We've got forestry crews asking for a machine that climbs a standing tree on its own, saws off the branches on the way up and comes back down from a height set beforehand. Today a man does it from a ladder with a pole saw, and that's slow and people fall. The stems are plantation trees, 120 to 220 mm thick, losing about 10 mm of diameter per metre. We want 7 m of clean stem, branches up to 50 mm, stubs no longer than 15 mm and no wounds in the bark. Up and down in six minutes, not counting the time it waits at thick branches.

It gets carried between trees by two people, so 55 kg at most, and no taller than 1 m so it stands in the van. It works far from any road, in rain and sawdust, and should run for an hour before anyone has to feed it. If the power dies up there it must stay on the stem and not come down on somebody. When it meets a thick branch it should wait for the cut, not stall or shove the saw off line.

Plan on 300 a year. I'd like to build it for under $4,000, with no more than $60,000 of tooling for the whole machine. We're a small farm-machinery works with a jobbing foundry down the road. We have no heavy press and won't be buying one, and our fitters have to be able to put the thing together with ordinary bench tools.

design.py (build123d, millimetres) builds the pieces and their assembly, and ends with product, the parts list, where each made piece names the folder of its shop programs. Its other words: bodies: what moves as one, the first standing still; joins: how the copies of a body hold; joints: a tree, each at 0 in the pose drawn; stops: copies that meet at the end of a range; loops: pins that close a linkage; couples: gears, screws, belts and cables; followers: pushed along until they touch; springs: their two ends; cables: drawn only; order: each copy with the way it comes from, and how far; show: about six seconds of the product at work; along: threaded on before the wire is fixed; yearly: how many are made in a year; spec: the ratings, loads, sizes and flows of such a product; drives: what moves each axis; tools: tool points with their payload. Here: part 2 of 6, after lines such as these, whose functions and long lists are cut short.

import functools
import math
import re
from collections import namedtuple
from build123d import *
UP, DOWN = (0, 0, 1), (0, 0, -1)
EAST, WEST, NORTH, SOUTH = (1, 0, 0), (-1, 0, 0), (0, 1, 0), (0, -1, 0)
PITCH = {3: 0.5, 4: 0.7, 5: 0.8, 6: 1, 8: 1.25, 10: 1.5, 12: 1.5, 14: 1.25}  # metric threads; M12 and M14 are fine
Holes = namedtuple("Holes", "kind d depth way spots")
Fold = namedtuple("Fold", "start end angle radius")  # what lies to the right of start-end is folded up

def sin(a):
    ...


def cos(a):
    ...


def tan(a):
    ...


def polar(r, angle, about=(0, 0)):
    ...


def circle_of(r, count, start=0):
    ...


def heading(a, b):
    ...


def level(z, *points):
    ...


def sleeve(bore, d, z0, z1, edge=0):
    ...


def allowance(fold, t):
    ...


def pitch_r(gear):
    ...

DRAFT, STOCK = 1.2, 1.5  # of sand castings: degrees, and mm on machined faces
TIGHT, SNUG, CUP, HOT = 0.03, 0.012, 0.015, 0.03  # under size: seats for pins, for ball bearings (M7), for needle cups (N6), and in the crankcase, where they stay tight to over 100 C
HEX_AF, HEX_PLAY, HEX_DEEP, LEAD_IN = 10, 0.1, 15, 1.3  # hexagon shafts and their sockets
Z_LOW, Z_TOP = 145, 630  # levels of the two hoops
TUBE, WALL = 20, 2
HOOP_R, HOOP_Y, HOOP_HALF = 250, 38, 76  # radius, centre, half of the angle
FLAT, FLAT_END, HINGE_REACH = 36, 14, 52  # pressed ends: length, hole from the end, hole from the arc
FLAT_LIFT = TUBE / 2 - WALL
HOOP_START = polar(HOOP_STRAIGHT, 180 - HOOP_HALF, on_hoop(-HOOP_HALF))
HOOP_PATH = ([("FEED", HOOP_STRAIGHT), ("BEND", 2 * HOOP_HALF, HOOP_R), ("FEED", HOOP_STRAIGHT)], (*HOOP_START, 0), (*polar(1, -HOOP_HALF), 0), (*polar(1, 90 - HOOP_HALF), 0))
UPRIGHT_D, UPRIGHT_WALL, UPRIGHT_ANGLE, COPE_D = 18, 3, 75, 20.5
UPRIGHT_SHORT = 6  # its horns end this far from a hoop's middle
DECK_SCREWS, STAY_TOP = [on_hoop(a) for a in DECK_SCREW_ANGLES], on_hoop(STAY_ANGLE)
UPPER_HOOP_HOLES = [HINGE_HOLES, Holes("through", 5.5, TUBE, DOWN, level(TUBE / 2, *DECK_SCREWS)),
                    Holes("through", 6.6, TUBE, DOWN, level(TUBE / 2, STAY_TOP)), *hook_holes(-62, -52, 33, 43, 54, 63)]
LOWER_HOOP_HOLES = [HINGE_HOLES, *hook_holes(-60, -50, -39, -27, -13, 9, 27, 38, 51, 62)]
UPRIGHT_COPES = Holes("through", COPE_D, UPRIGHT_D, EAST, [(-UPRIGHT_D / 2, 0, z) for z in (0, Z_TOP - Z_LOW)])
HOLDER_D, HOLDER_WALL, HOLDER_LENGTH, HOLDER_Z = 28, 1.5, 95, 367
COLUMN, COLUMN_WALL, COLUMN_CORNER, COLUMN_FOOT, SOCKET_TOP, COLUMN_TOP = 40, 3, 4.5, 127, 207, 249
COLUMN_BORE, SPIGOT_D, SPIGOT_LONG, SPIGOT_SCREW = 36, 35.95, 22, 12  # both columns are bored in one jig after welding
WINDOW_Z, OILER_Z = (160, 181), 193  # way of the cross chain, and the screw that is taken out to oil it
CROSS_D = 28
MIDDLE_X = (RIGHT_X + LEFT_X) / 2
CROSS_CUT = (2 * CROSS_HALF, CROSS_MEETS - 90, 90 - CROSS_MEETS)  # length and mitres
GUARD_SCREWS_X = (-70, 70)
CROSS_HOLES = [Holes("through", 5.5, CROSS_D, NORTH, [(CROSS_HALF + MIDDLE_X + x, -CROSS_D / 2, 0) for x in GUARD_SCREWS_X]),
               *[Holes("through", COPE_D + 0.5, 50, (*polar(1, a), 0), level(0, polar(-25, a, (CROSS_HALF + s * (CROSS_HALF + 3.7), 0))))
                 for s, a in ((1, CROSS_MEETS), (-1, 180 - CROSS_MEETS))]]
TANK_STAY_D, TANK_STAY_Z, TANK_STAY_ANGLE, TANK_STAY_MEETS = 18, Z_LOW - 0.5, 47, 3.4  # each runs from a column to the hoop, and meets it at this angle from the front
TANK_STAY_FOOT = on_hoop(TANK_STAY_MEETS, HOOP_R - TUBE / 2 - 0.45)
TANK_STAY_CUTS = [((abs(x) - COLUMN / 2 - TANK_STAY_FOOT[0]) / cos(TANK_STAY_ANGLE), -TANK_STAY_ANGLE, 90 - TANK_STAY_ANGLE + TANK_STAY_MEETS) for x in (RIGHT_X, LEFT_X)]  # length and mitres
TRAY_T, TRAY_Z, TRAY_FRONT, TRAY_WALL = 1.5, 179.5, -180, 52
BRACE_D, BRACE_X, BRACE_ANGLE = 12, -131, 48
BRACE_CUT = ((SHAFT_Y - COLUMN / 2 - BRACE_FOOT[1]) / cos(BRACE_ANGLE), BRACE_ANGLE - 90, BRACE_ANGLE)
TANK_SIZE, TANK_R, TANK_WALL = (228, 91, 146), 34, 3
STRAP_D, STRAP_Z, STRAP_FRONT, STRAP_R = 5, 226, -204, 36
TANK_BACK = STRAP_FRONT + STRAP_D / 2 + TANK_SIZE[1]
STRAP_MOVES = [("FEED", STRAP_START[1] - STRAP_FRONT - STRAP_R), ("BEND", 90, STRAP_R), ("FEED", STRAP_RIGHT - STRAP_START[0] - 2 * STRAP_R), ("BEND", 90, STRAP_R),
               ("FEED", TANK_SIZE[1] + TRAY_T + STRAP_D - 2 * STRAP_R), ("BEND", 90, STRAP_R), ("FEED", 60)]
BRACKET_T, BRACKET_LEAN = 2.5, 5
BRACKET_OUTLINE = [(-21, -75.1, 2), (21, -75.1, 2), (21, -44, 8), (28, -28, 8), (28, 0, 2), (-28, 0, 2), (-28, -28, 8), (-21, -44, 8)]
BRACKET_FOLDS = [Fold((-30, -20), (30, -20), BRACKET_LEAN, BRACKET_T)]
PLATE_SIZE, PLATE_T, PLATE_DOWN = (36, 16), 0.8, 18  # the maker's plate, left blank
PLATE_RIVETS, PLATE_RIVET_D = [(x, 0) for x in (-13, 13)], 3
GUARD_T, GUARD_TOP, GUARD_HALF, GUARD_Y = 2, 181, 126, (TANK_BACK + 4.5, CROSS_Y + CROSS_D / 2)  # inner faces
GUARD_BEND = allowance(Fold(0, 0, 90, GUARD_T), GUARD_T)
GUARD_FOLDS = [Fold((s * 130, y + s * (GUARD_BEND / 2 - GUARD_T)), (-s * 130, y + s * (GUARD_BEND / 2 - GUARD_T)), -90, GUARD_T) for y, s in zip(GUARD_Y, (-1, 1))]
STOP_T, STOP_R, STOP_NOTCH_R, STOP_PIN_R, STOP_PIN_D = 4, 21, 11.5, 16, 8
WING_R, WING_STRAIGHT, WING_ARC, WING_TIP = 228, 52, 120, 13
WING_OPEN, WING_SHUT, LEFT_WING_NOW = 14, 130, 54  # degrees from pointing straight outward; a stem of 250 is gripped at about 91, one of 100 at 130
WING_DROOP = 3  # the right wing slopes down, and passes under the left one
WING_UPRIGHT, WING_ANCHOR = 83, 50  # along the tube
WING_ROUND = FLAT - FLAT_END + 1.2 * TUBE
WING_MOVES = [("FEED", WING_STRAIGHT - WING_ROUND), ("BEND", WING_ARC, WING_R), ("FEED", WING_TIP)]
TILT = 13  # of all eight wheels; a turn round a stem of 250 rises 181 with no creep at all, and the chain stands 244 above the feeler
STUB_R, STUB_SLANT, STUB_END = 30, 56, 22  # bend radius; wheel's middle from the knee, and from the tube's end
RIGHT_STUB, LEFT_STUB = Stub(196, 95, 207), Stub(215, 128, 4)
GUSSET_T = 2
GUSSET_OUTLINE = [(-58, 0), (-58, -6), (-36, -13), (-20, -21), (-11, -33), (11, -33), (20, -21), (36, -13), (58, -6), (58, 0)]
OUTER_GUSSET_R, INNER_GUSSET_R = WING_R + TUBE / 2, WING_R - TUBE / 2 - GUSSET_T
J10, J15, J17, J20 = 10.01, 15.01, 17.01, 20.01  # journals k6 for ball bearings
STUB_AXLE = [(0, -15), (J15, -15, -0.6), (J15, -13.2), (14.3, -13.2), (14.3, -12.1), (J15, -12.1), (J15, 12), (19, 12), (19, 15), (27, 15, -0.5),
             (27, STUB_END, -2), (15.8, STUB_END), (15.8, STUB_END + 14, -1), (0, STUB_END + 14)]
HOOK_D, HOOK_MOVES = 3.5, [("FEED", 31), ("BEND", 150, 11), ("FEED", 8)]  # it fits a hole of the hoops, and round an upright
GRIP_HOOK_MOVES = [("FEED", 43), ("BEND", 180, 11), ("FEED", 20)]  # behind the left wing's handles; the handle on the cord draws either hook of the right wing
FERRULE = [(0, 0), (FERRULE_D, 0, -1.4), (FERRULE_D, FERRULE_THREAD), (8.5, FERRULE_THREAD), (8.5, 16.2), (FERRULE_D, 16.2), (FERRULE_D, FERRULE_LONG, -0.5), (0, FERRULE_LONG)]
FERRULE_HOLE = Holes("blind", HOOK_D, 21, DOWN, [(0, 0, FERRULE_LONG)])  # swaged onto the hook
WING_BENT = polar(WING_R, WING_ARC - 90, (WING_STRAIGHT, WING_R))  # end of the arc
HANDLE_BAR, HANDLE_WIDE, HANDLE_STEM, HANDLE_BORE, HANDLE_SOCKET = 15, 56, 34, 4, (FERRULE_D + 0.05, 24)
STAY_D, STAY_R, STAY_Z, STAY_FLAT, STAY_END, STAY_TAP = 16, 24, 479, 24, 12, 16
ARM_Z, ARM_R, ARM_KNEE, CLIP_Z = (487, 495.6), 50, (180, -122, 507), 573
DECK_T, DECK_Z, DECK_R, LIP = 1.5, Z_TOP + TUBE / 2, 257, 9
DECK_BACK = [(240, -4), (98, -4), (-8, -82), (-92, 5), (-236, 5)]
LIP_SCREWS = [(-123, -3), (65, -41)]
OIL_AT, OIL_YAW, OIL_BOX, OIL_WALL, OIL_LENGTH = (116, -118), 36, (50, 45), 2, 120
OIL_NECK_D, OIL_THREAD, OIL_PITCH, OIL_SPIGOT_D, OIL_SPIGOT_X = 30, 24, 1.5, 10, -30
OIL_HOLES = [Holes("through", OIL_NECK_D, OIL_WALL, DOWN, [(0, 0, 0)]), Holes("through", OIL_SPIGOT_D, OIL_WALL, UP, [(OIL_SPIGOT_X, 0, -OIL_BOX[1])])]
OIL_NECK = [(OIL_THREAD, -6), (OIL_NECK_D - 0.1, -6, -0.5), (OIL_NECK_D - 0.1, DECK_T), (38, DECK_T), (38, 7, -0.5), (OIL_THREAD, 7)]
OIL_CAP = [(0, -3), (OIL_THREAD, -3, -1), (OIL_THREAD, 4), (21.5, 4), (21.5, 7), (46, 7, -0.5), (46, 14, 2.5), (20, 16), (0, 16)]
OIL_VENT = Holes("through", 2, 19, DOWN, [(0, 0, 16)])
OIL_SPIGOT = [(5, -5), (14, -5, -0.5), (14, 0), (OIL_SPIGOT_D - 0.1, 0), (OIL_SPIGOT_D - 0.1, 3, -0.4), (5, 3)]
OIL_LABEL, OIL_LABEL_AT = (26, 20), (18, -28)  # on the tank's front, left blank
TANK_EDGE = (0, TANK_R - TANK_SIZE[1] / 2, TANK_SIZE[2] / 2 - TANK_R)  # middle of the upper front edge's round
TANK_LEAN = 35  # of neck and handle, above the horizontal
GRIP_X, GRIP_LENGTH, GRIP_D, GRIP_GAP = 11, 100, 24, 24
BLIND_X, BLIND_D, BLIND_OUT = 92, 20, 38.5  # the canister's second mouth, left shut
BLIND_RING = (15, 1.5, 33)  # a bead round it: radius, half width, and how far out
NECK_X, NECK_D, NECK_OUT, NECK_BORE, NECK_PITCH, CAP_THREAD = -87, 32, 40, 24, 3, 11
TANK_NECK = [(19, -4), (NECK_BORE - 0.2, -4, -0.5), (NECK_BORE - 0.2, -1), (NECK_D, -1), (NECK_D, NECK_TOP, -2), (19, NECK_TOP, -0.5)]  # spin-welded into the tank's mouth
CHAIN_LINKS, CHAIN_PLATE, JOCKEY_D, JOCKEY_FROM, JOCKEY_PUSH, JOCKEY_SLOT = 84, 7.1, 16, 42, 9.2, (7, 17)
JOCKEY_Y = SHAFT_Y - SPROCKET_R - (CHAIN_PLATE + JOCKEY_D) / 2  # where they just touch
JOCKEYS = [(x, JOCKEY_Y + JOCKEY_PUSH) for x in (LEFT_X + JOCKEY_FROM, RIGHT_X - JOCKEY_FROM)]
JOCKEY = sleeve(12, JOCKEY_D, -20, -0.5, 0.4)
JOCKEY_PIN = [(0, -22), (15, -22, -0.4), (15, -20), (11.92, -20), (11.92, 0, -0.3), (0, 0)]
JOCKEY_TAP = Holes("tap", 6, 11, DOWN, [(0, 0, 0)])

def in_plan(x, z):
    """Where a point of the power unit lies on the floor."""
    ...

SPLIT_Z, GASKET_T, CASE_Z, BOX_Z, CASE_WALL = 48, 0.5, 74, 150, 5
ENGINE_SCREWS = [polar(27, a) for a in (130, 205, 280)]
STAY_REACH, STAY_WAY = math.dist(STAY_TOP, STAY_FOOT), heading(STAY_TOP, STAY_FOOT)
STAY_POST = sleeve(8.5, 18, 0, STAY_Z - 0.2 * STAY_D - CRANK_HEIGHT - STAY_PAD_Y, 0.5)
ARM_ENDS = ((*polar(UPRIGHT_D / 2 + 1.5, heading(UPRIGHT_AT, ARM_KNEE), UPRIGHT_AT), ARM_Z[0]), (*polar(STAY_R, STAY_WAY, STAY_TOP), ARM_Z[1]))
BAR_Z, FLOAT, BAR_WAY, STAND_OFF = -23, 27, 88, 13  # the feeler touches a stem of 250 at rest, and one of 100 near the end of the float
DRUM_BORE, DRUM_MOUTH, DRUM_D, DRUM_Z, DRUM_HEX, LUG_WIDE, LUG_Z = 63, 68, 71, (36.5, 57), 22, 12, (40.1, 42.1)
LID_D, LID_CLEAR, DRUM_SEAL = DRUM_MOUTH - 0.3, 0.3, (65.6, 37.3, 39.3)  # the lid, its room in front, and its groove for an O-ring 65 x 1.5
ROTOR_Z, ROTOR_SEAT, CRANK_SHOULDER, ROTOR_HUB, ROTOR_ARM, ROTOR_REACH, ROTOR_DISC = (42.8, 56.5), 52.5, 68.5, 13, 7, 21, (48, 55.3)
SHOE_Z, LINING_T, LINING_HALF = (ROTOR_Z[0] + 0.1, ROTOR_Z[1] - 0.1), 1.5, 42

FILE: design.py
GARTER_SEAT, GARTER_D = 47, 4.5  # the diameter that it lies on, and its coil
GARTER_R, GARTER_FLOOR = (GARTER_SEAT + GARTER_D) / 2, SHOE_Z[0] + GARTER_D + 0.2
SHOE_PLATE, SHOE_PLATE_T, SHOE_SCREW_R = (20, 55), 1, 17  # screwed to the rotor's arms, it keeps shoes and spring off the lid
SHOE_SCREWS = circle_of(SHOE_SCREW_R, 4)
ROTOR_HOLES = [Holes("flat", 22, ROTOR_Z[1] - ROTOR_SEAT, DOWN, [(0, 0, ROTOR_Z[1])]), Holes("tap through", 10, ROTOR_SEAT - ROTOR_Z[0], DOWN, [(0, 0, ROTOR_SEAT)]),
               Holes("tap", 3, 6.5, UP, level(ROTOR_Z[0], *SHOE_SCREWS))]
# The saw shaft ends inside the kerf even at the end of the float, where the sprocket's hub lies in the lid's hollow journal.
LID_BEARING, LID_FLOOR, LID_TRACK = (29, 36), 41.2, (10, 39.5)  # the track clears the heads of the plate's screws: its width, and z of its floor
DRUM_LID = [(HEX_AF - 0.2, LID_BEARING[1]), (16.6, LID_BEARING[1]), (16.6, LID_BEARING[0], -0.3), (J20, LID_BEARING[0], -0.5), (J20, LID_BEARING[1]), (23, LID_BEARING[1]), (23, DRUM_Z[0]),
            (LID_D, DRUM_Z[0]), (LID_D, DRUM_SEAL[1]), DRUM_SEAL[:2], DRUM_SEAL[::2], (LID_D, DRUM_SEAL[2]), (LID_D, LUG_Z[1]), (SHOE_PLATE[1] + 2, LUG_Z[1]), (SHOE_PLATE[1] + 2, LID_FLOOR),
            (HEX_AF - 0.2, LID_FLOOR)]
SAW_HEX = (BAR_Z + FLOAT - 3.5, LID_FLOOR)
SAW_SHAFT = [(0, SAW_HEX[0]), (11.5, SAW_HEX[0], -1), (11.5, SAW_HEX[1]), (15, SAW_HEX[1]), (15, SAW_HEX[1] + 1.1), (0, SAW_HEX[1] + 1.1)]

# Engine, 76 cc two-stroke. Crankcase, crank and rod have X along the cylinder; the intake is on +Y.
# Crankcase halves, cylinder foot and port flanges are put together with jointing compound, which is not drawn
CYLINDER_WAY, BORE, THROW, ROD_LENGTH, MID_Z = 137, 48, 21, 90, 104
CHAMBER_R, CHAMBER_HALF, THROAT, DECK_X, DECK_HALF = 37, 16, 23.5, 42, 33
PLATE_Z, FAN_R = (121, 126), 86


def on_crankcase(point):
    """A point of the power unit's frame, as the crankcase sees it."""
    return polar(math.hypot(*point), heading((0, 0), point) - CYLINDER_WAY)


CRANKCASE_SCREWS = [polar(45, a) for a in (72, 135, 225, 288)]
CRANKCASE_DOWELS = [polar(44, a) for a in (104, 256)]
HEAD_BOLT = 24  # from the cylinder's axis, both ways
FAN_SCREWS = [polar(78, a) for a in (15, 80, 215, 285)]
FAN_POST_R, FAN_POST_TOP = 6, 158  # the posts that they go into
MAGNETO_SCREWS = [polar(56, a) for a in (152, 208)]
PULSE_AT = (33, 32, 96)  # the crankcase's pressure drives the fuel and oil pumps
PUMP_AT, PUMP_ARM, PUMP_INLET = (62, -79), 62, -40
PUMP_PILOT, PUMP_FLANGE, PUMP_EARS = 8, 3, circle_of(19, 2, 22)  # it is pushed straight in, and held by two screws from the front
PUMP_SCREWS = [on_crankcase((PUMP_AT[0] + x, PUMP_AT[1] + y)) for x, y in PUMP_EARS]
PUMP_LUG = [(*PUMP_SCREWS[1], 6.5), (*on_crankcase(PUMP_AT), 13), (*PUMP_SCREWS[0], 6.5), (*on_crankcase(polar(64, heading((0, 0), PUMP_AT))), 20)]
CRANKCASE_REAR_HOLES = [
    Holes("seat", 35 - HOT, 11.5, DOWN, [(0, 0, MID_Z - CHAMBER_HALF)]), Holes("through", 22, 20, DOWN, [(0, 0, MID_Z - CHAMBER_HALF)]), Holes("seat", 26, 8, UP, [(0, 0, 69)]),
    Holes("tap", 6, 16, DOWN, level(MID_Z, *CRANKCASE_SCREWS)), Holes("dowel", 4, 6.5, DOWN, level(MID_Z, *CRANKCASE_DOWELS)),
    Holes("tap", 6, 10.4, UP, level(CASE_Z, *map(on_crankcase, ENGINE_SCREWS))), Holes("tap", 6, 18, WEST, [(DECK_X, s * HEAD_BOLT, MID_Z - HEAD_BOLT) for s in (-1, 1)]),
    Holes("flat", 10, 2, SOUTH, [(PULSE_AT[0], PULSE_AT[1] + 2, PULSE_AT[2])]), Holes("tap through", 5, 9, SOUTH, [PULSE_AT])]
CRANKCASE_FRONT_HOLES = [
    Holes("seat", 35 - HOT, 11.5, UP, [(0, 0, MID_Z + CHAMBER_HALF)]), Holes("through", 22, 20, UP, [(0, 0, MID_Z + CHAMBER_HALF)]), Holes("seat", 26, 8, DOWN, [(0, 0, 139)]),
    Holes("through", 6.6, 22, DOWN, level(PLATE_Z[1], *CRANKCASE_SCREWS)), Holes("dowel", 4.03, 6.5, UP, level(MID_Z, *CRANKCASE_DOWELS)),
    Holes("through", 5.5, 6, DOWN, level(PLATE_Z[1], *map(on_crankcase, FAN_SCREWS))), Holes("tap through", 4, 6, DOWN, level(PLATE_Z[1], *MAGNETO_SCREWS)),
    Holes("ream", PUMP_PILOT, 6, DOWN, level(PLATE_Z[1], on_crankcase(PUMP_AT))), Holes("tap through", 4, 10, DOWN, level(PLATE_Z[1], *PUMP_SCREWS)),
    Holes("tap", 6, 18, WEST, [(DECK_X, s * HEAD_BOLT, MID_Z + HEAD_BOLT) for s in (-1, 1)])]
# The counterweights balance all that turns with the crankpin and about half of what goes with the piston
WEB_D, WEB_GAP, WEIGHT_GAP, WEB_T, WEB_EYE, CRANKPIN = 72, 6.3, 4.2, 8.7, 28, (16, 30)
REAR_CRANK = [(0, 43), (10, 43, -0.9), (10, 49.5), (8, 49.5), (8, ROTOR_SEAT), (12, ROTOR_SEAT, -0.15), (12, CRANK_SHOULDER), (J15, CRANK_SHOULDER, -0.4), (J15, 87.5), (22, 87.5), (22, 89),
              (WEB_D, 89, -0.5), (WEB_D, MID_Z - WEIGHT_GAP, -0.5), (0, MID_Z - WEIGHT_GAP)]
FRONT_CRANK = [(0, MID_Z + WEIGHT_GAP), (WEB_D, MID_Z + WEIGHT_GAP, -0.5), (WEB_D, 119, -0.5), (22, 119), (22, 120.5), (J15, 120.5), (J15, 139.8, -0.4), (12, 139.8),
               (12, 160, -0.4), (8, 160), (8, 163), (10, 163), (10, 173, -0.9), (0, 173)]
FLYWHEEL_KEY = (4, 16, 3.5, 150.5)
BIG_END, SMALL_END, ROD_T, SHANK_T, SHANK_WIDE = (22, 30), (16, 22), 12, 7, 13
ROD_HOLES = [Holes("bore", BIG_END[0], ROD_T, DOWN, [(0, 0, ROD_T / 2)]), Holes("bore", SMALL_END[0], ROD_T, DOWN, [(ROD_LENGTH, 0, ROD_T / 2)])]  # hardened and ground: the needles run in them
ROD_OIL_HOLES = [Holes("through", 3, 4, WEST, [(ROD_LENGTH + SMALL_END[1] / 2, 0, 0)]), *[Holes("through", 3, 5, (0, -s, 0), [(0, s * BIG_END[1] / 2, 0)]) for s in (-1, 1)]]
PISTON_D, LANDS, CROWN, SKIRT, RING_ZS, RING_T = 47.88, (47.76, 47.68, 47.6), 24, -22, (14, 18.5), 1.5  # from the gudgeon pin; it tapers toward the hot crown
PISTON = [(0, SKIRT), (PISTON_D, SKIRT, -0.5), (PISTON_D, 0), *[p for k, z in enumerate(RING_ZS) for p in ((LANDS[k], z), (43.6, z), (43.6, z + 1.6), (LANDS[k + 1], z + 1.6))],
          (LANDS[2], CROWN, -0.4), (0, CROWN)]
PISTON_POCKET, PISTON_BOSS = (36, 13.4, 18), (9.5, -9.5)  # long, wide, z of its floor; half width and lower end
PEG, PEG_WAYS, PEG_OUT = (1.5, 4), (-35, 35), 23  # pegs keep the rings' gaps on the lands between intake and transfer passages
PEG_HOLES = [Holes("ream", PEG[0] - 0.02, 6, (*polar(-1, a), 0), level(z + 0.8, polar(BORE / 2, a))) for a, z in zip(PEG_WAYS, RING_ZS)]
GUDGEON_HOLE = Holes("ream", 11.99, PISTON_D, NORTH, [(0, -PISTON_D / 2, 0)])
GUDGEON, GUDGEON_GROOVE = (12, 36), (12.5, 1.1)  # DIN 472
# Cylinder and head have Z along the bore, from the crankshaft; X points to the intake and Y to the front.
CYLINDER_TOP, HEAD_GASKET_T = THROW + ROD_LENGTH + CROWN, 1
# The fan blows from the shroud to the rear, through the fins of barrel and head; two cheeks hold the air between them and turn it in behind the barrel
BARREL_R, FOOT_HALF, FOOT_T = 29.5, 31, 7
FIN_ZS, FIN_T, FIN_HALF = [CYLINDER_TOP - 2 - 8.5 * k for k in range(9)], 3.5, 40
FIN_REAR, FIN_FRONT, FIN_CORNER, LOW_FIN_FRONT = -54, 43, 14, 33  # the lowest fin lies behind the flywheel
INTAKE_Z, EXHAUST_Z, PORT_X, PORT_SCREW, EXHAUST_SCREW, TRANSFER_TOP = 80, 101, 41, 16, 22, 100
CHEEK_SHEET, CHEEK_ZS, CHEEK_FLAP = 1, (56, 146), 19
INTAKE_LEDGE = (PLATE_Z[1] - MID_Z - 0.5, [(77, 0), (73, 8), (64, 19), (CHEEK_ZS[0], 26), (CHEEK_ZS[0], 37), (126, 16), (126, 0)])  # y, and corners (z, out): each ledge shuts the shroud's back
EXHAUST_LEDGE = (34, [(66, 0), (66, 10), (86, 16.5), (134, 9), (142, 3), (142, 0)])
HEAD_BOLTS = [(x * HEAD_BOLT, y * HEAD_BOLT) for x in (-1, 1) for y in (-1, 1)]
CYLINDER_BORE = Holes("seat", BORE, CYLINDER_TOP - DECK_X + 2, UP, [(0, 0, DECK_X)])
TRANSFER_ENDS, TRANSFER_D = [(-7, 19.5), (7, 19.5)], 16  # two open passages in the bore's wall
CYLINDER_HOLES = [*[Holes("through", 7, 47, way, level(z, *HEAD_BOLTS)) for way, z in ((UP, DECK_X), (DOWN, CYLINDER_TOP))],
                  Holes("through", 16, 20, WEST, [(PORT_X, 0, INTAKE_Z)]), Holes("tap", 5, 11.5, WEST, [(PORT_X, 0, INTAKE_Z + s * PORT_SCREW) for s in (-1, 1)]),
                  Holes("through", 16, 20, EAST, [(-PORT_X, 0, EXHAUST_Z)]), Holes("tap", 5, 8.5, EAST, [(-PORT_X, s * EXHAUST_SCREW, EXHAUST_Z) for s in (-1, 1)])]
HEAD_Z = (CYLINDER_TOP + HEAD_GASKET_T, 156, 180)  # face, seat of plug and bolts, tips of the fins
HEAD_FINS, HEAD_FIN_T, HEAD_BASE, HEAD_REAR, HEAD_FRONT = [9.5 * k for k in range(-4, 5)], 4.8, 145, -40, 38
STRAP_BOLTS = [(x, 171) for x in (-32, 32)]
# A sheet hood lies over the head's fins, so that the air must pass between them.
HOOD_Z, PLUG_WELL = HEAD_Z[2] + 1, 30
HOOD_SCREWS = [(0, y) for y in (-28, 28)]
HEAD_HOLES = [Holes("flat", 34, 8, UP, [(0, 0, HEAD_Z[0])]), Holes("flat", PLUG_WELL, 26, DOWN, [(0, 0, HEAD_Z[1] + 26)]), Holes("tap through", 14, 12, DOWN, [(0, 0, HEAD_Z[1])]),
              Holes("flat", 16, 26, DOWN, level(HEAD_Z[1] + 26, *HEAD_BOLTS)), Holes("through", 6.6, 20, DOWN, level(HEAD_Z[1], *HEAD_BOLTS)),
              Holes("tap through", 5, 7.5, SOUTH, [(x, HEAD_FRONT, z) for x, z in STRAP_BOLTS]),
              Holes("flat", 16, 3, DOWN, level(HOOD_Z + 3, *HOOD_SCREWS)), Holes("tap", 4, 9, DOWN, level(HOOD_Z, *HOOD_SCREWS))]
INTAKE_LENGTH, FLANGE_T = 23, 4
INTAKE_HOLES = [Holes("through", 16, INTAKE_LENGTH, DOWN, [(0, 0, INTAKE_LENGTH)]), Holes("through", 5.5, INTAKE_LENGTH, DOWN, level(INTAKE_LENGTH, (-PORT_SCREW, 0), (PORT_SCREW, 0)))]
STRAP_T, STRAP_X, STRAP_FOOT = 3, -84, 16
STRAP_SCREW = in_plan(STRAP_X, MID_Z + HEAD_FRONT + STRAP_T - STRAP_FOOT)

# Flywheel, fan housing and starter
FLYWHEEL_R, FLYWHEEL_Z, VANES, VANE_TOP = 66, (141, 153, 161), 14, 164.5
MAGNET_R, POLES, ADVANCE = 53, (165, 195), 25  # the magnets pass the coil's poles this far before top dead centre
MAGNET, YOKE_T = (20, 3), 6  # each pair, a north and a south face out, lies on a steel yoke that closes the flux behind it
YOKE_R, YOKE_HALF, YOKE_WAYS = MAGNET_R * cos(180 - POLES[0]), MAGNET_R * sin(180 - POLES[0]), (180 - ADVANCE, -ADVANCE)
YOKE_ENDS = [(YOKE_R, -YOKE_HALF), (YOKE_R, YOKE_HALF)]
YOKE_TAP = Holes("tap through", 4, YOKE_T, DOWN, [(YOKE_R, 0, YOKE_T)])
FLYWHEEL_HOLES = [Holes("ream", 12, 20, UP, [(0, 0, FLYWHEEL_Z[0])]), Holes("through", 4.5, 3, UP, level(FLYWHEEL_Z[0] + MAGNET[1] + YOKE_T, *[polar(YOKE_R, a) for a in YOKE_WAYS]))]
STARTER_Z, SLOTS, SLOT_WIDE, SLOT_R, SLOT_FLOOR = 184, 36, 4, (60, 68), 170
BAFFLE_T, BAFFLE_Z, BAFFLE_R, BAFFLE_SCREWS = 1, 168.5, (45, 72), circle_of(51, 4, 49)  # it leads the air from the slots in to the fan's eye
FAN_OUTSIDE = [(2 * FAN_R, PLATE_Z[1] - STOCK), (2 * FAN_R - 2, 162, 18), (2 * FAN_R - 16, 171, 3), (144, 171, 1), (142, 177, 3), (116, STARTER_Z - 1), (115, STARTER_Z + STOCK)]
FAN_INSIDE = [(72, STARTER_Z + STOCK), (74, 175, 2), (118, 175.5, 3), (134, 172, 2), (136, 167, 1), (2 * FAN_R - 20, 166.5, 2), (2 * FAN_R - 11, 160, 10), (2 * FAN_R - 9, PLATE_Z[1] - STOCK)]
SHROUD, SHROUD_Z, FAN_WALL = [(-10, 0, 40), (-31, 92, 19), (-68, 122, 15), (-90, 121, 13), (-132, 74, 14), (-58, -32, 26)], 159, 4.5
HUMP, HUMP_Z = [(-40, 40, 20), (-38, 96, 19), (-97, 30, 15)], 169
HUMP_RIBS = [polar(6.5 * k, -28, (-50, 101)) for k in range(4)]
HUMP_PAD = ((-72, 72), (46, 14), 48)  # for the engine's name, left blank: middle, size, slope
BUTTON_AT = (-107, 97)
STARTER_SCREWS, ROPE_WAY, ROPE_Z = circle_of(50, 4, 4), 152, 191.5
SILENCER_AT, SILENCER_WAY, SILENCER_R, SILENCER_T = (-15, 146, 133), (0.89, -0.35, 0.29), 27, 1
SILENCER_BOLT, HEADER_AIM, LUG_BACK = 13, -16, 169  # along the silencer from its seam
SILENCER_LUG = tuple(Vector(SILENCER_AT) + Vector(SILENCER_WAY).normalized() * SILENCER_BOLT)[:2]
TONGUE = [(SILENCER_LUG[0] - 6, 76, 9), (SILENCER_LUG[0] + 6, 76, 9), (*SILENCER_LUG, 8)]
TONGUE_ROOT = [(SILENCER_LUG[0] - 28, 70, 7), (SILENCER_LUG[0] + 32, 70, 7), (SILENCER_LUG[0], 100, 10)]
FAN_HOUSING_HOLES = [Holes("tap through", 5, 10, DOWN, level(STARTER_Z, *STARTER_SCREWS)), Holes("tap", 5, 13, UP, level(PLATE_Z[1], *FAN_SCREWS)), Holes("tap", 4, 8.5, UP, level(BAFFLE_Z, *BAFFLE_SCREWS)),
                     Holes("tap through", 8, 8.5, DOWN, level(SHROUD_Z, BUTTON_AT)), Holes("through", 6.6, 7, DOWN, level(LUG_BACK + 6, SILENCER_LUG))]
STARTER_COVER = [(76, STARTER_Z - STOCK), (114, STARTER_Z - STOCK), (113.5, 189, 1.5), (87, 190, 3), (83, 206, 4), (0, 206), (0, 202), (74, 202, 2)]
STARTER_COVER_HOLES = [Holes("flat", 38, 3, UP, [(0, 0, 200)]), Holes("flat", 11, 4, DOWN, level(192.5, *STARTER_SCREWS)), Holes("through", 5.5, 4.5, DOWN, level(188.5, *STARTER_SCREWS)),
                       Holes("through", 5, 25, (*polar(-1, ROPE_WAY), 0), level(ROPE_Z, polar(61, ROPE_WAY)))]
RECOIL_Z, RECOIL_POST, RECOIL_POST_R = (197.5, 200.5), 32.5, 2.5
STARTER_NUT = [(0, 161), (28, 161, -1), (28, 175.3, -0.5), (20, 175.3), (20, 201.5, -1), (0, 201.5)]
STARTER_TAP = Holes("tap", 10, 14, UP, [(0, 0, 161)])
STARTER_HEX = (24, 161, 172)
ROPE_FLOOR = 48  # the rope's 800 of pull run out after 5 turns at most, and the spring has room for 6
PULLEY = [(26 - TIGHT, 175.5, -0.5), (34, 175.5, -0.5), (34, 186.5), (68, 186.5, -0.5), (68, 189, -0.5), (ROPE_FLOOR, 189), (ROPE_FLOOR, 194), (68, 194, -0.5),
          (68, 196.5, -0.5), (32, 196.5), (32, 201.5, -0.5), (26 - TIGHT, 201.5, -0.5)]

PULLEY_HOLES = [Holes("through", 4, 2.5, UP, level(186.5, (ROPE_FLOOR / 2 + 3, 0))), Holes("through", 3.5, 4, WEST, [(16, 0, sum(RECOIL_Z) / 2)])]
SILENCER_DOME = [(0, -47), (SILENCER_R, -47, 21), (SILENCER_R, 0)]  # (radius, z) of the inner faces
SILENCER_CONE = [(9.05, 56), (12.5, 56, 2), (SILENCER_R, 24, 26), (SILENCER_R, 0)]
TAIL_PIPE, HEADER_D, PIPE_WALL = (18, 50, 86), 20, 1.5
SILENCER_BOSS = sleeve(6, 12, 0, 12, 0.4)

# Bought parts
GREASE_NIPPLE_D = 6  # thread, major diameter
GREASE_NIPPLE_DEEP = 5.5  # length of the thread
GREASE_NIPPLE_AF = 7  # hexagon, across flats
GREASE_NIPPLE_BODY = 3  # height of the hexagon
GREASE_NIPPLE_ANGLE = 0  # the head's lean from the thread's axis
GREASE_NIPPLE_Z = 3  # height at which the head's axis leaves the thread's
GREASE_NIPPLE_OUT = 0  # along the head's axis to its foot
GREASE_NIPPLE_HEAD = 6.5  # diameter of the head's bead, which the coupler grips
HEADS = {"ISO4762": {4: (7, 4, 3), 5: (8.5, 5, 4), 6: (10, 6, 5)},  # across, high, key
         "ISO7380": {3: (5.7, 1.65, 2), 4: (7.6, 2.2, 2.5), 5: (9.5, 2.75, 3), 6: (10.5, 3.3, 4)},
         "ISO4017": {5: (8, 3.5, 0), 6: (10, 4, 0), 8: (13, 5.3, 0)}}
# Screws in tapped holes, the starter nut, the slip nut and the clutch rotor are set with thread-locking fluid
SCREWS = {"Deck screw": "ISO7380 M5x30", "Stay screw": "ISO7380 M6x35", "Post screw": "ISO4017 M8x45", "Guard screw": "ISO7380 M5x40",
          "Column screw": "ISO7380 M6x10", "Socket screw": "ISO4762 M6x12", "Flange screw": "ISO4762 M6x20", "Anchor screw": "ISO7380 M5x30", "Bell screw": "ISO7380 M4x8",
          "Case screw": "ISO4762 M6x16", "Engine screw": "ISO4762 M6x16", "Crankcase screw": "ISO4762 M6x35", "Head screw": "ISO4762 M6x130", "Fan screw": "ISO4762 M5x16",
          "Starter screw": "ISO4762 M5x12", "Magneto screw": "ISO4762 M4x8", "Strap screw": "ISO4017 M5x10", "Hanger screw": "ISO7380 M6x12", "Carburettor screw": "ISO4762 M5x80",
          "Exhaust screw": "ISO4017 M5x12", "Silencer screw": "ISO4017 M6x16", "Dial screw": "ISO4762 M4x10", "Index screw": "ISO4762 M4x6", "Bar screw": "ISO4017 M8x18",
          "Feeler screw": "ISO7380 M4x12", "Yoke screw": "ISO7380 M4x8", "Baffle screw": "ISO7380 M4x8", "Vent screw": "ISO7380 M4x6", "Oiler screw": "ISO7380 M6x8", "Lip screw": "ISO7380 M5x10",
          "Jockey screw": "ISO4017 M6x12", "Shoe screw": "ISO7380 M3x6", "Pump screw": "ISO4762 M4x12", "Hood screw": "ISO7380 M4x8"}
WASHER_T = 1.6  # ISO 7089, M6 and M8
GROMMET = [(4.4, -8.2), (5.8, -8.2), (7.4, -7.05), (6, -7.05), (6, 0), (9, 0), (9, 1.2, 0.5), (4.4, 1.2)]  # the oil hose slides in it as the saw floats
NUTS = {5: (8, 4.7), 6: (10, 5.2), 8: (13, 6.8)}  # across flats and height, under the nylon insert
BEARINGS = {6000: (10, 15.1, 26, 8), 6002: (15, 20.4, 32, 9), 6200: (10, 16.4, 30, 9),  # bore, inner ring, outside, width
            6202: (15, 21.4, 35, 11), 6804: (20, 23.8, 32, 7), 6903: (17, 21.2, 30, 7)}
CIRCLIPS = {8: (7.6, 0.8, 1.5), 10: (9.6, 1, 1.8), 15: (14.3, 1, 2.2), 16: (15.2, 1, 2.2), 17: (16.2, 1, 2.3)}  # DIN 471: groove, thickness, width
KEY_CHAMFERS = {4: 0.2, 5: 0.3}  # DIN 6885
CARB_LENGTH, CARB_NECK, FILTER_Z = 46, 22, 64
PLUG_CAP_Z, BOOT_X = (20, 57), 46  # from the plug's seat


def cornered(points):
    """A closed outline as lines (start, end) and arcs (start, middle, end)."""
    runs = []
    for before, here, after in zip([points[-1], *points], points, [*points[1:], points[0]]):
        p, size = Vector(*here[:2]), here[2] if len(here) > 2 else 0
        a, b = (Vector(*before[:2]) - p).normalized(), (Vector(*after[:2]) - p).normalized()
        half = a.get_angle(b) / 2
        if size > 0:
            runs.append([p + a * size / tan(half), p + (a + b).normalized() * (size / sin(half) - size), p + b * size / tan(half)])
        else:
            runs.append([p - a * size, p - b * size] if size else [p])
    parts = []
    for run, following in zip(runs, [*runs[1:], runs[0]]):
        parts += [run] * (len(run) > 1) + [[run[-1], following[0]]] * ((run[-1] - following[0]).length > 1e-6)
    return parts


def beside(line, offset):
    """An open line of corners, moved to its right."""
    ways = [heading(a, b) for a, b in zip(line, line[1:])]
    moved = []
    for (x, y, *radius), before, after in zip(line, ways[:1] + ways, ways + ways[-1:]):
        turn = (after - before + 180) % 360 - 180
        moved.append((*polar(offset / cos(turn / 2), before + turn / 2 - 90, (x, y)), *[r + math.copysign(1, turn) * offset for r in radius]))
    return moved


def face_of(parts):
    face = Face(Wire([Edge.make_line(*p) if len(p) == 2 else Edge.make_three_point_arc(*p) for p in parts]))
    return face if face.normal_at().Z > 0 else -face


def outline(points):
    return face_of(cornered(points))


def half_section(profile):
    return Plane.XZ * outline([(p[0] / 2, *p[1:]) for p in profile])


def belt(circles, grow=0):
    """The outline of a belt laid round circles."""
    rings = [(Vector(x, y), r + grow) for x, y, r in circles]
    if len(rings) == 1:
        return Face(Wire.make_circle(rings[0][1], Plane(rings[0][0])))
    normals = [heading(tuple(p), tuple(q)) - math.degrees(math.acos((r - s) / (q - p).length)) for (p, r), (q, s) in zip(rings, rings[1:] + rings[:1])]
    parts = []
    for k, (p, r) in enumerate(rings):
        a, b, (q, s) = normals[k - 1], normals[k], rings[(k + 1) % len(rings)]
        parts.append([p + Vector(polar(r, t)) for t in (a, a + (b - a) % 360 / 2, b)])
        parts.append([p + Vector(polar(r, b)), q + Vector(polar(s, b))])
    return face_of(parts)


def drafted(circles, wide, narrow, grow=0, edge=0, draft=DRAFT):
    """A cast body that tapers from z = wide to z = narrow, where its edge is rounded."""
    face = Pos(0, 0, wide) * belt(circles, grow)
    body = Solid.extrude_taper(face if narrow > wide else -face, (0, 0, narrow - wide), draft)
    far = [e for e in body.edges() if abs(e.center().Z - narrow) < 1e-3]
    return body.fillet(edge, far) if edge else body


def prism(face, z0, z1):
    return Solid.extrude(Pos(0, 0, z0) * face, (0, 0, z1 - z0))


def rod(d, start, way, length):
    return Solid.make_cylinder(d / 2, length, Plane(start, z_dir=way))


def hexagon(af):
    return outline(circle_of(af / 2 / cos(30), 6))


def oblong(a, b, width):
    return belt([(*a, width / 2), (*b, width / 2)])


def oblong_arc(r, start, end, width):
    w, middle = width / 2, (start + end) / 2
    a, b = polar(r, start), polar(r, end)
    return face_of([[Vector(p) for p in run] for run in (
        [polar(r + w, t) for t in (start, middle, end)], [polar(w, end + t, b) for t in (0, 90, 180)],
        [polar(r - w, t) for t in (end, middle, start)], [polar(w, start + t, a) for t in (180, 270, 360)])])


def rectangle(x0, y0, x1, y1, corner=0):
    return outline([(x0, y0, corner), (x1, y0, corner), (x1, y1, corner), (x0, y1, corner)])


def hole_profile(hole):
    """A hole as its tools leave it, from the mouth at z = 0 inward."""
    d, z = hole.d, hole.depth
    core, further = {"tap": (d - PITCH.get(d, 1), 2 * PITCH.get(d, 1)), "dowel": (round(d - 0.2, 1), 1), "blind": (d, 0), "sunk": (d, 0)}.get(hole.kind, (0, 0))
    sink = {"seat": 0.5, "sunk": LEAD_IN}.get(hole.kind)
    mouth = [(d + 2 * sink, 0), (d, sink)] if sink else [(d, 0)]
    foot = [(core, z), (core, z + further)] * bool(further) + [(0, z + further + core / 2 / tan(70))]
    return [(0, 0), *mouth, (d, z), *foot]


def drill(*sets):
    """Cuts sets of holes into the part that is being built."""
    for hole in sets:
        tool = Solid.revolve(half_section(hole_profile(hole)), 360, Axis.Z)
        add([Plane(spot, z_dir=hole.way).location * tool for spot in hole.spots], mode=Mode.SUBTRACT)


def backlash(gear):
    return round(0.06 + 0.04 * gear.module, 2)


def gear_outline(gear):
    """Involute teeth of 20 degrees, the first on +X."""
    r, m = pitch_r(gear), gear.module
    angle = math.atan(tan(20) / cos(gear.helix))
    base, root = r * math.cos(angle), r - 1.25 * m

    def half(radius):
        roll = math.acos(min(base / radius, 1))
        return math.degrees(math.pi / 2 / gear.teeth - backlash(gear) / 2 / r + math.tan(angle) - angle - math.tan(roll) + roll)

    low, tip, step, parts = max(base, root + 0.3 * m), r + m, 360 / gear.teeth, []
    for k in range(gear.teeth):
        rise = [Vector(polar(s, k * step - half(s))) for s in (low, (low + tip) / 2, tip)]
        fall = [Vector(polar(s, k * step + half(s))) for s in (tip, (low + tip) / 2, low)]
        following = Vector(polar(low, (k + 1) * step - half(low)))
        parts += [rise, [rise[2], fall[0]], fall, [fall[2], Vector(polar(root, (k + 0.5) * step)), following]]
    return face_of(parts)


def teeth(gear, z0, z1):
    """A toothed disc; a helical one has its first tooth on +X at half height."""
    twist = math.degrees((z1 - z0) * tan(gear.helix) / pitch_r(gear))
    if not twist:
        return prism(gear_outline(gear), z0, z1)
    return Solid.extrude_linear_with_rotation(Pos(0, 0, z0) * Rot(Z=-twist / 2) * gear_outline(gear), (0, 0, z0), (0, 0, z1 - z0), twist)


def worm_lead(wheel):
    return math.pi * wheel.module / cos(wheel.helix)


def worm_gap(wheel):
    """Width of the groove of a wheel's worm at its root."""
    return round(worm_lead(wheel) / 2 - 2.5 * wheel.module * tan(20) + backlash(wheel), 2)


def worm_turns(wheel, d, half_length):
    """The groove of a wheel's worm of pitch diameter d, turn by turn; it crosses +X at z = 0."""
    lead, m = worm_lead(wheel), wheel.module
    root, out = d / 2 - 1.25 * m, d / 2 + 1.2 * m
    narrow, wide = worm_gap(wheel) / 2, worm_gap(wheel) / 2 + (out - root) * tan(20)
    section = Plane.XZ * outline([(root, -narrow), (out, -wide), (out, wide), (root, narrow)])
    turn = Solid.sweep(section, Wire([Edge.make_helix(lead, lead, d / 2, lefthand=wheel.helix < 0)]), is_frenet=True)
    count = math.ceil(half_length / lead + 0.5)
    return [Pos(0, 0, k * lead) * turn for k in range(-count, count)]


def path_of(moves, start=(0, 0, 0), way=EAST, toward=NORTH):
    """The centre line that a bender's moves give."""
    p, way, toward, edges = Vector(start), Vector(way), Vector(toward), []
    for word, amount, *radius in moves:
        if word == "FEED":
            edges.append(Edge.make_line(p, p + way * amount))
            p += way * amount
        else:
            arc = [p + way * radius[0] * sin(a) + toward * radius[0] * (1 - cos(a)) for a in (0, amount / 2, amount)]
            edges.append(Edge.make_three_point_arc(*arc))
            p, way, toward = arc[2], way * cos(amount) + toward * sin(amount), toward * cos(amount) - way * sin(amount)
    return Wire(edges)


def bent(d, wall, moves, start=(0, 0, 0), way=EAST, toward=NORTH):
    section = Face(Wire.make_circle(d / 2), [Wire.make_circle(d / 2 - wall)] if wall else [])
    return Solid.sweep(Plane(start, z_dir=way, x_dir=toward) * section, path_of(moves, start, way, toward))


def pressed_end(d, wall, flat, lift):
    """A tube's or rod's end pressed flat: round at z = 0, flat from z = 1.2 d on, and lifted along Y."""
    thick, wide = (2 * wall, math.pi * (d - wall) / 2 + wall) if wall else (0.4 * d, 1.96 * d)

    def section(z, y, w, t):
        """A circle or an oblong, each in four edges."""
        if w == t:
            runs = [[polar(w / 2, 90 * k + a) for a in (-45, 0, 45)] for k in range(4)]
        else:
            ends = [[polar(t / 2, turn + a, (side * (w - t) / 2, 0)) for a in (-90, 0, 90)] for side, turn in ((1, 0), (-1, 180))]
            runs = [ends[0], [ends[0][2], ends[1][0]], ends[1], [ends[1][2], ends[0][0]]]
        return Pos(0, y, z) * face_of([[Vector(p) for p in run] for run in runs]).outer_wire()

    end = Solid.make_loft([section(0, 0, d, d), section(1.2 * d, lift, wide, thick), section(1.2 * d + flat, lift, wide, thick)], ruled=True)
    if wall:
        end -= Solid.make_loft([section(0, 0, d - 2 * wall, d - 2 * wall), section(1.2 * d, lift, wide - thick, 0.2)], ruled=True)
    return end


def folded(flat, t, folds, reach=400):
    """A sheet folded from its flat. Each fold takes what lies between its ends, to that reach."""
    base, flanges = flat, []
    for fold in folds:
        length, half = math.dist(fold.start, fold.end), allowance(fold, t) / 2
        frame = Pos(*fold.start) * Rot(Z=heading(fold.start, fold.end))
        zone = (frame.inverse() * flat & rectangle(0, -half, length, half)).faces()[0].bounding_box()
        flange = (frame.inverse() * flat & rectangle(0, -reach, length, -half)).faces().sort_by(SortBy.AREA)[-1]
        base -= frame * rectangle(0, -reach, length, half)
        axis = Axis((0, half, t + fold.radius if fold.angle > 0 else -fold.radius), WEST if fold.angle > 0 else EAST)
        section = Pos(0, half) * (Plane.XZ * rectangle(zone.min.X, 0, zone.max.X, t))
        flanges += [frame * Solid.revolve(section, abs(fold.angle), axis), frame * prism(Pos(0, 2 * half) * flange, 0, t).rotate(axis, abs(fold.angle))]
    return prism(base.faces()[0], 0, t).fuse(*flanges)


def keyway(width, length, bottom, z):
    """The round-ended slot of a parallel key on a shaft's +X side."""
    return Plane.YZ * prism(oblong((0, z - (length - width) / 2), (0, z + (length - width) / 2), width), bottom, bottom + 10)


def turned(profile, *holes):
    with BuildPart() as piece:
        revolve(half_section(profile), Axis.Z)
        drill(*holes)
    return piece.part


def flat_sheet(flat, t, *holes):
    with BuildPart() as sheet:
        extrude(flat, t, UP)
        drill(*holes)
    return sheet.part


def pierced(face, *sets):
    """A flat with round holes: each set is (diameter, points)."""
    return face.cut(*[belt([(*p[:2], d / 2)]) for d, points in sets for p in points]).faces()[0]


def hoop(holes):
    with BuildPart() as tube:
        add(bent(TUBE, WALL, *HOOP_PATH))
        for x, way in ((HOOP_START[0], 180 - HOOP_HALF), (-HOOP_START[0], HOOP_HALF)):
            add(Plane((x, HOOP_START[1], 0), (*polar(1, way + 90), 0), (*polar(1, way), 0)) * pressed_end(TUBE, WALL, FLAT, FLAT_LIFT))
        drill(*holes)
    return tube.part


def make_upper_hoop():
    return hoop(UPPER_HOOP_HOLES)


def make_lower_hoop():
    return hoop(LOWER_HOOP_HOLES)


def make_upright():
    return turned(sleeve(UPRIGHT_D - 2 * UPRIGHT_WALL, UPRIGHT_D, UPRIGHT_SHORT, Z_TOP - Z_LOW - UPRIGHT_SHORT), UPRIGHT_COPES)


def make_tool_holder():
    return turned(sleeve(HOLDER_D - 2 * HOLDER_WALL, HOLDER_D, 0, HOLDER_LENGTH))


def sawn(d, wall, length, start=0, end=0):
    """A tube or rod along X, mitred in the XY plane."""
    with BuildPart() as tube:
        with BuildSketch(Plane.YZ.offset(-2 * d)):
            Circle(d / 2)
            if wall:
                Circle(d / 2 - wall, mode=Mode.SUBTRACT)
        extrude(amount=length + 4 * d)
        split(bisect_by=Plane((0, 0, 0), z_dir=(cos(start), -sin(start), 0)))
        split(bisect_by=Plane((length, 0, 0), z_dir=(-cos(end), sin(end), 0)))
    return tube.part


def make_cross_tube():
    with BuildPart() as tube:
        add(sawn(CROSS_D, WALL, *CROSS_CUT))
        drill(*CROSS_HOLES)
    return tube.part


def column_holes(top, front):
    """X points to the other column; two screws at right angles pull each spigot into its bore."""
    levels, half = (COLUMN_FOOT + SPIGOT_SCREW, top - SPIGOT_SCREW), COLUMN / 2
    oiler = [Holes("tap through", 6, COLUMN_WALL, (0, -front, 0), [(0, front * half, OILER_Z)])] * (top == COLUMN_TOP)
    return [Holes("through", 6.6, COLUMN_WALL, (0, -front, 0), [(0, front * half, z) for z in levels]), Holes("through", 6.6, COLUMN_WALL, EAST, [(-half, 0, z) for z in levels]), *oiler]


def column_bores(top):
    return [Holes("seat", COLUMN_BORE, WINDOW_Z[1] - COLUMN_FOOT - 2, UP, [(0, 0, COLUMN_FOOT)]), Holes("seat", COLUMN_BORE, SPIGOT_LONG + 1, DOWN, [(0, 0, top)])]


def column_window():
    half = COLUMN_BORE / 2 + 0.2
    return rectangle(-half, WINDOW_Z[0], half, WINDOW_Z[1], 3.5)


def column(top, front):
    with BuildPart() as tube:
        with BuildSketch(Plane.XY.offset(COLUMN_FOOT)):
            RectangleRounded(COLUMN, COLUMN, COLUMN_CORNER)
            RectangleRounded(COLUMN - 2 * COLUMN_WALL, COLUMN - 2 * COLUMN_WALL, COLUMN_CORNER - COLUMN_WALL, mode=Mode.SUBTRACT)
        extrude(amount=top - COLUMN_FOOT)
        extrude(Plane.YZ.offset(COLUMN / 2) * column_window(), -COLUMN / 2, mode=Mode.SUBTRACT)
        drill(*column_holes(top, front), *column_bores(top))
    return tube.part


def make_left_column():
    return column(COLUMN_TOP, -1)


def make_right_socket():
    return column(SOCKET_TOP, 1)


def make_right_tank_stay():
    return sawn(TANK_STAY_D, WALL, *TANK_STAY_CUTS[0])


def make_left_tank_stay():
    return sawn(TANK_STAY_D, WALL, *TANK_STAY_CUTS[1])


def tray_folds():
    """A leg stands on each tank stay, and a wall behind the tank."""
    half_bend = allowance(Fold(0, 0, 90, TRAY_T), TRAY_T) / 2
    (a, front), (b, rear) = [(TANK_STAY_FOOT[0] + (y - TANK_STAY_FOOT[1]) / tan(TANK_STAY_ANGLE), y) for y in (TRAY_FRONT, TANK_BACK - 8)]
    wall = TANK_BACK - TRAY_T + half_bend
    return [Fold((a, front), (b, rear), -90, TRAY_T), Fold((b - 12, wall), (12 - b, wall), 90, TRAY_T), Fold((-b, rear), (-a, front), -90, TRAY_T)]


def tank_tray_flat():
    leg = TRAY_Z - TANK_STAY_Z - TANK_STAY_D / 2 - TRAY_T + allowance(tray_folds()[0], TRAY_T) / 2
    corners = []
    for fold, length in zip(tray_folds(), (leg, TRAY_WALL, leg)):
        along = heading(fold.start, fold.end)
        a, b = polar(0.5, along, fold.start), polar(-0.5, along, fold.end)
        corners += [polar(-4, along - 90, a), (*polar(length, along - 90, a), 2), (*polar(length, along - 90, b), 2), polar(-4, along - 90, b)]
    return outline(corners)


def make_tank_tray():
    return bent_sheet(tank_tray_flat(), TRAY_T, tray_folds(), TRAY_WALL + 1)


def make_brace():
    return sawn(BRACE_D, 0, *BRACE_CUT)


def make_tank_strap():
    with BuildPart() as wire:
        add(bent(STRAP_D, 0, STRAP_MOVES, way=SOUTH, toward=EAST))
    return wire.part


def bent_sheet(flat, t, folds, reach=400):
    with BuildPart() as sheet:
        add(folded(flat, t, folds, reach))
    return sheet.part


def tank_bracket_flat():
    fold = BRACKET_FOLDS[0]
    return pierced(outline(BRACKET_OUTLINE), (PLATE_RIVET_D + 0.1, [(x, fold.start[1] - allowance(fold, BRACKET_T) / 2 - PLATE_DOWN) for x, _ in PLATE_RIVETS]))


def make_tank_bracket():
    return bent_sheet(tank_bracket_flat(), BRACKET_T, BRACKET_FOLDS)


def maker_plate_flat():
    return pierced(rectangle(-PLATE_SIZE[0] / 2, -PLATE_SIZE[1] / 2, PLATE_SIZE[0] / 2, PLATE_SIZE[1] / 2, 1.5), (PLATE_RIVET_D + 0.1, PLATE_RIVETS))


def make_maker_plate():
    return flat_sheet(maker_plate_flat(), PLATE_T)


def chain_guard_flat():
    front, rear = (fold.start[1] for fold in GUARD_FOLDS)
    screws = rear + GUARD_BEND / 2 + GUARD_TOP - GUARD_T - Z_LOW
    with BuildSketch() as flat:
        add(rectangle(-GUARD_HALF, front + GUARD_BEND, GUARD_HALF, screws + 7, 2))
        add(rectangle(40 - GUARD_HALF, front - 20, GUARD_HALF - 40, rear, 2))
        add([oblong(*[(x - MIDDLE_X, JOCKEY_Y + push) for push in JOCKEY_SLOT], 6.4) for x, _ in JOCKEYS], mode=Mode.SUBTRACT)
    return pierced(flat.face(), (5.5, [(x, screws) for x in GUARD_SCREWS_X]))


def make_chain_guard():
    return bent_sheet(chain_guard_flat(), GUARD_T, GUARD_FOLDS)


def make_jockey_roller():
    return turned(JOCKEY)


def make_jockey_pin():
    return turned(JOCKEY_PIN, JOCKEY_TAP)


def stop_plate_flat():
    """The wing's pin runs in the notch, from open to shut."""
    a, b = (polar(STOP_PIN_D / 2, t + side, polar(STOP_PIN_R, t)) for t, side in ((WING_OPEN, -90), (WING_SHUT, 90)))
    notch = outline([polar(-STOP_PIN_R / 2, WING_OPEN, a), polar(30, WING_OPEN, a), polar(60, (WING_OPEN + WING_SHUT) / 2), polar(30, WING_SHUT, b), polar(-STOP_PIN_R / 2, WING_SHUT, b)])
    return pierced(belt([(0, 0, STOP_R)]) - (notch - belt([(0, 0, STOP_NOTCH_R)])), (10.2, [(0, 0)]))


def make_stop_plate():
    return flat_sheet(stop_plate_flat(), STOP_T)


def wing_holes(droop):
    """The tube's mouth is countersunk, where the spring is drawn over it."""
    y, z = polar(1, 90 + droop)
    mouth = polar(WING_TIP, WING_ARC, WING_BENT)
    return [*[Holes("ream", d, 2 * WALL, (0, -y, -z), [(x, y * TUBE / 2, z * TUBE / 2)]) for d, x in ((10.03, 0), (STOP_PIN_D - TIGHT, STOP_PIN_R))],
            Holes("through", 5.5, TUBE, DOWN, level(TUBE / 2, (WING_ANCHOR, 0))), Holes("sunk", 16.25, 3, (*polar(-1, WING_ARC), 0), level(0, mouth))]


def wing_hoop(droop):
    with BuildPart() as tube:
        add(bent(TUBE, WALL, WING_MOVES, (WING_ROUND, 0, 0)))
        add(Rot(X=droop) * Plane((WING_ROUND, 0, 0), SOUTH, WEST).location * pressed_end(TUBE, WALL, FLAT, FLAT_LIFT))
        drill(*wing_holes(droop))
    return tube.part


def make_right_wing_hoop():
    return wing_hoop(WING_DROOP)


def make_left_wing_hoop():
    return wing_hoop(0)


def stub_moves(stub):
    knee = STUB_R * tan(TILT / 2)
    return [("FEED", stub.drop - STUB_SLANT * cos(TILT) - knee - TUBE / 2), ("BEND", TILT, STUB_R), ("FEED", STUB_SLANT - knee - STUB_END)]


def stub_arm(stub):
    with BuildPart() as tube:
        add(bent(TUBE, WALL, stub_moves(stub), (0, 0, -TUBE / 2), DOWN, WEST))
    return tube.part


def make_right_stub_arm():
    return stub_arm(RIGHT_STUB)


def make_left_stub_arm():
    return stub_arm(LEFT_STUB)


def gusset(r):
    """Rolled to the inner radius r about Z, with its middle on -Y."""
    with BuildPart() as plate:
        revolve(half_section(sleeve(2 * r, 2 * (r + GUSSET_T), -40, 5)), Axis.Z)
        loft([Plane.XZ.offset(s) * outline([(s * math.tan(x / (r + GUSSET_T / 2)), z) for x, z in GUSSET_OUTLINE]) for s in (r - 20, r + 10)], ruled=True, mode=Mode.INTERSECT)
    return plate.part


def make_outer_gusset():
    return gusset(OUTER_GUSSET_R)


def make_inner_gusset():
    return gusset(INNER_GUSSET_R)


def make_stub_axle():
    return turned(STUB_AXLE)


def hook(moves):
    with BuildPart() as wire:
        add(bent(HOOK_D, 0, moves, toward=DOWN))
    return wire.part


def make_hook():
    return hook(HOOK_MOVES)


def make_grip_hook():
    return hook(GRIP_HOOK_MOVES)


def make_ferrule():
    return turned(FERRULE, FERRULE_HOLE)


def handle_body():
    """Stem along Z from the cord's end, bar along X."""
    r, half = HANDLE_BAR / 2, HANDLE_WIDE / 2
    with BuildPart() as handle:
        add(Pos(0, 0, HANDLE_STEM) * Rot(Y=90) * turned([(0, -half), (HANDLE_BAR, -half, r - 1), (HANDLE_BAR + 3, 0, 200), (HANDLE_BAR, half, r - 1), (0, half)]))
        revolve(half_section([(0, 0), (17, 0, 2), (15.4, HANDLE_STEM - 14, 30), (HANDLE_BAR + 1, HANDLE_STEM), (0, HANDLE_STEM)]), Axis.Z)
    return handle.part


def handle_core(beyond):
    return turned([(0, -beyond), (HANDLE_SOCKET[0], -beyond), HANDLE_SOCKET, (HANDLE_BORE, HANDLE_SOCKET[1]), (HANDLE_BORE, HANDLE_STEM + 10), (0, HANDLE_STEM + 10)])


def make_t_handle():
    with BuildPart() as handle:
        add(handle_body())
        add(handle_core(1), mode=Mode.SUBTRACT)
    return handle.part


def stay_moves():
    """From under the hoop down, then level to the pressed foot."""
    return [("FEED", Z_TOP - TUBE / 2 - STAY_Z - STAY_R), ("BEND", 90, STAY_R), ("FEED", STAY_REACH + STAY_END - STAY_R - STAY_FLAT - 1.2 * STAY_D)]


def stay_holes():
    return [Holes("tap", 6, STAY_TAP, DOWN, [(0, 0, Z_TOP - TUBE / 2 - STAY_Z)]), Holes("through", 8.5, 0.4 * STAY_D, DOWN, [(STAY_REACH, 0, 0.2 * STAY_D)])]


def make_stay():
    with BuildPart() as stay:
        add(bent(STAY_D, 0, stay_moves(), (0, 0, Z_TOP - TUBE / 2 - STAY_Z), DOWN, EAST))
        add(Plane((STAY_REACH + STAY_END - STAY_FLAT - 1.2 * STAY_D, 0, 0), NORTH, EAST) * pressed_end(STAY_D, 0, STAY_FLAT, 0))
        drill(*stay_holes())
    return stay.part


def arm_legs():
    """From the upright round the wheel drive to the stay's level leg, on which it lies."""
    return Vector(ARM_KNEE) - Vector(ARM_ENDS[0]), Vector(ARM_ENDS[1]) - Vector(ARM_KNEE)


def arm_moves():
    first, second = arm_legs()
    angle = first.get_angle(second)
    cut = ARM_R * tan(angle / 2)
    return [("FEED", first.length - cut), ("BEND", angle, ARM_R), ("FEED", second.length - cut + 4)]


def make_stay_arm():
    with BuildPart() as arm:
        add(bent(STAY_D, 0, arm_moves()))
    return arm.part


def make_stay_post():
    return turned(STAY_POST)


def deck_folds():
    """The lips along the back edge, each stopping short of the corners."""
    edges = zip(DECK_BACK[1:], DECK_BACK[2:])
    return [Fold(polar(10, heading(a, b), a), polar(10, heading(b, a), b), 90, DECK_T) for a, b in edges]

def deck_flat():
    with BuildSketch() as flat:
        with Locations((0, HOOP_Y)):
            Circle(DECK_R)
        add(outline([(300, -20), *DECK_BACK, (-300, -14), (-300, -300), (300, -300)]), mode=Mode.INTERSECT)
        for fold in deck_folds():
            frame, length = Pos(*fold.start) * Rot(Z=heading(fold.start, fold.end)), math.dist(fold.start, fold.end)
            add(frame * outline([(0.5, 1), (0.5, -LIP, 2), (length - 0.5, -LIP, 2), (length - 0.5, 1)]))
            add([frame * oblong((x, -2), (x, 3), 3) for x in (-1, length + 1)], mode=Mode.SUBTRACT)
    return pierced(flat.face(), (5.5, DECK_SCREWS + LIP_SCREWS), (6.6, [STAY_TOP, STRAP_SCREW]), (OIL_NECK_D, [OIL_AT]))


def make_deck():
    return bent_sheet(deck_flat(), DECK_T, deck_folds(), LIP + 1)


def make_oil_tank():
    with BuildPart() as tank:
        with BuildSketch(Plane.YZ), Locations((0, -OIL_BOX[1] / 2)):
            RectangleRounded(*OIL_BOX, 2 * OIL_WALL)
            RectangleRounded(OIL_BOX[0] - 2 * OIL_WALL, OIL_BOX[1] - 2 * OIL_WALL, OIL_WALL, mode=Mode.SUBTRACT)
        extrude(amount=OIL_LENGTH / 2, both=True)
        drill(*OIL_HOLES)
    return tank.part


def oil_tank_end_flat():
    return rectangle(1 - OIL_BOX[0] / 2, 1 - OIL_BOX[1], OIL_BOX[0] / 2 - 1, -1, 3)


def make_oil_tank_end():
    return flat_sheet(oil_tank_end_flat(), OIL_WALL)


def oil_label_flat():
    return rectangle(-OIL_LABEL[0] / 2, -OIL_LABEL[1] / 2, OIL_LABEL[0] / 2, OIL_LABEL[1] / 2, 1.5)


def make_oil_label():
    return flat_sheet(oil_label_flat(), PLATE_T)


def make_oil_neck():
    return turned(OIL_NECK)


def make_oil_cap():
    return turned(OIL_CAP, OIL_VENT)


def make_oil_spigot():
    return turned(OIL_SPIGOT)


def tank_edge():
    """Z points out of the tank's upper front edge, along the neck."""
    return Plane(TANK_EDGE, EAST, (0, -cos(TANK_LEAN), sin(TANK_LEAN)))


def tank_body(inset=0):
    with BuildPart() as body:
        Box(*(s - 2 * inset for s in TANK_SIZE))
        fillet(body.edges(), TANK_R - inset)
        floor, half = TANK_R - GRIP_D - GRIP_GAP + 8, GRIP_LENGTH / 2
        scoop = beside([(GRIP_X - half - 16, 60), (GRIP_X - half + 4, floor, 14), (GRIP_X + half - 4, floor, 14), (GRIP_X + half + 16, 60)], inset)
        extrude(tank_edge() * (Plane.XZ * outline(scoop)), 120, both=True, mode=Mode.SUBTRACT)
        fillet(body.edges(Select.NEW), 8 - inset)
        add(tank_edge() * rod(GRIP_D - 2 * inset, (GRIP_X - half - 22, 0, TANK_R - GRIP_D / 2 - 1), EAST, 2 * half + 44))
        fillet(body.edges(Select.NEW), 3 + inset)
        add(tank_edge() * rod(NECK_D - 2 * inset, (NECK_X, 0, 0), UP, NECK_OUT - inset))
        fillet(body.edges(Select.NEW), 1.5 + inset)
        add(tank_edge() * Pos(BLIND_X) * turned([(0, 0), (BLIND_D - 2 * inset, 0), (BLIND_D - 2 * inset, BLIND_OUT - inset, 3.5 - inset), (0, BLIND_OUT - inset)]))
        fillet(body.edges(Select.NEW), 0.5 + inset)
        if not inset:
            r, half, out = BLIND_RING
            add(tank_edge() * Pos(BLIND_X) * turned([(2 * (r - half), out - 9), (2 * (r + half), out - 9), (2 * (r + half), out + half, 1.2), (2 * (r - half), out + half, 1.2)]))
    return body.part


def tank_mouth():
    plane = tank_edge()
    return Holes("through", NECK_BORE, TANK_WALL + 1, tuple(-plane.z_dir), [tuple(plane.from_local_coords((NECK_X, 0, NECK_OUT)))])


def make_fuel_tank():
    with BuildPart() as tank:
        add(tank_body())
        add(tank_body(TANK_WALL), mode=Mode.SUBTRACT)
        drill(tank_mouth())
    return tank.part


def make_tank_neck():
    return turned(TANK_NECK)
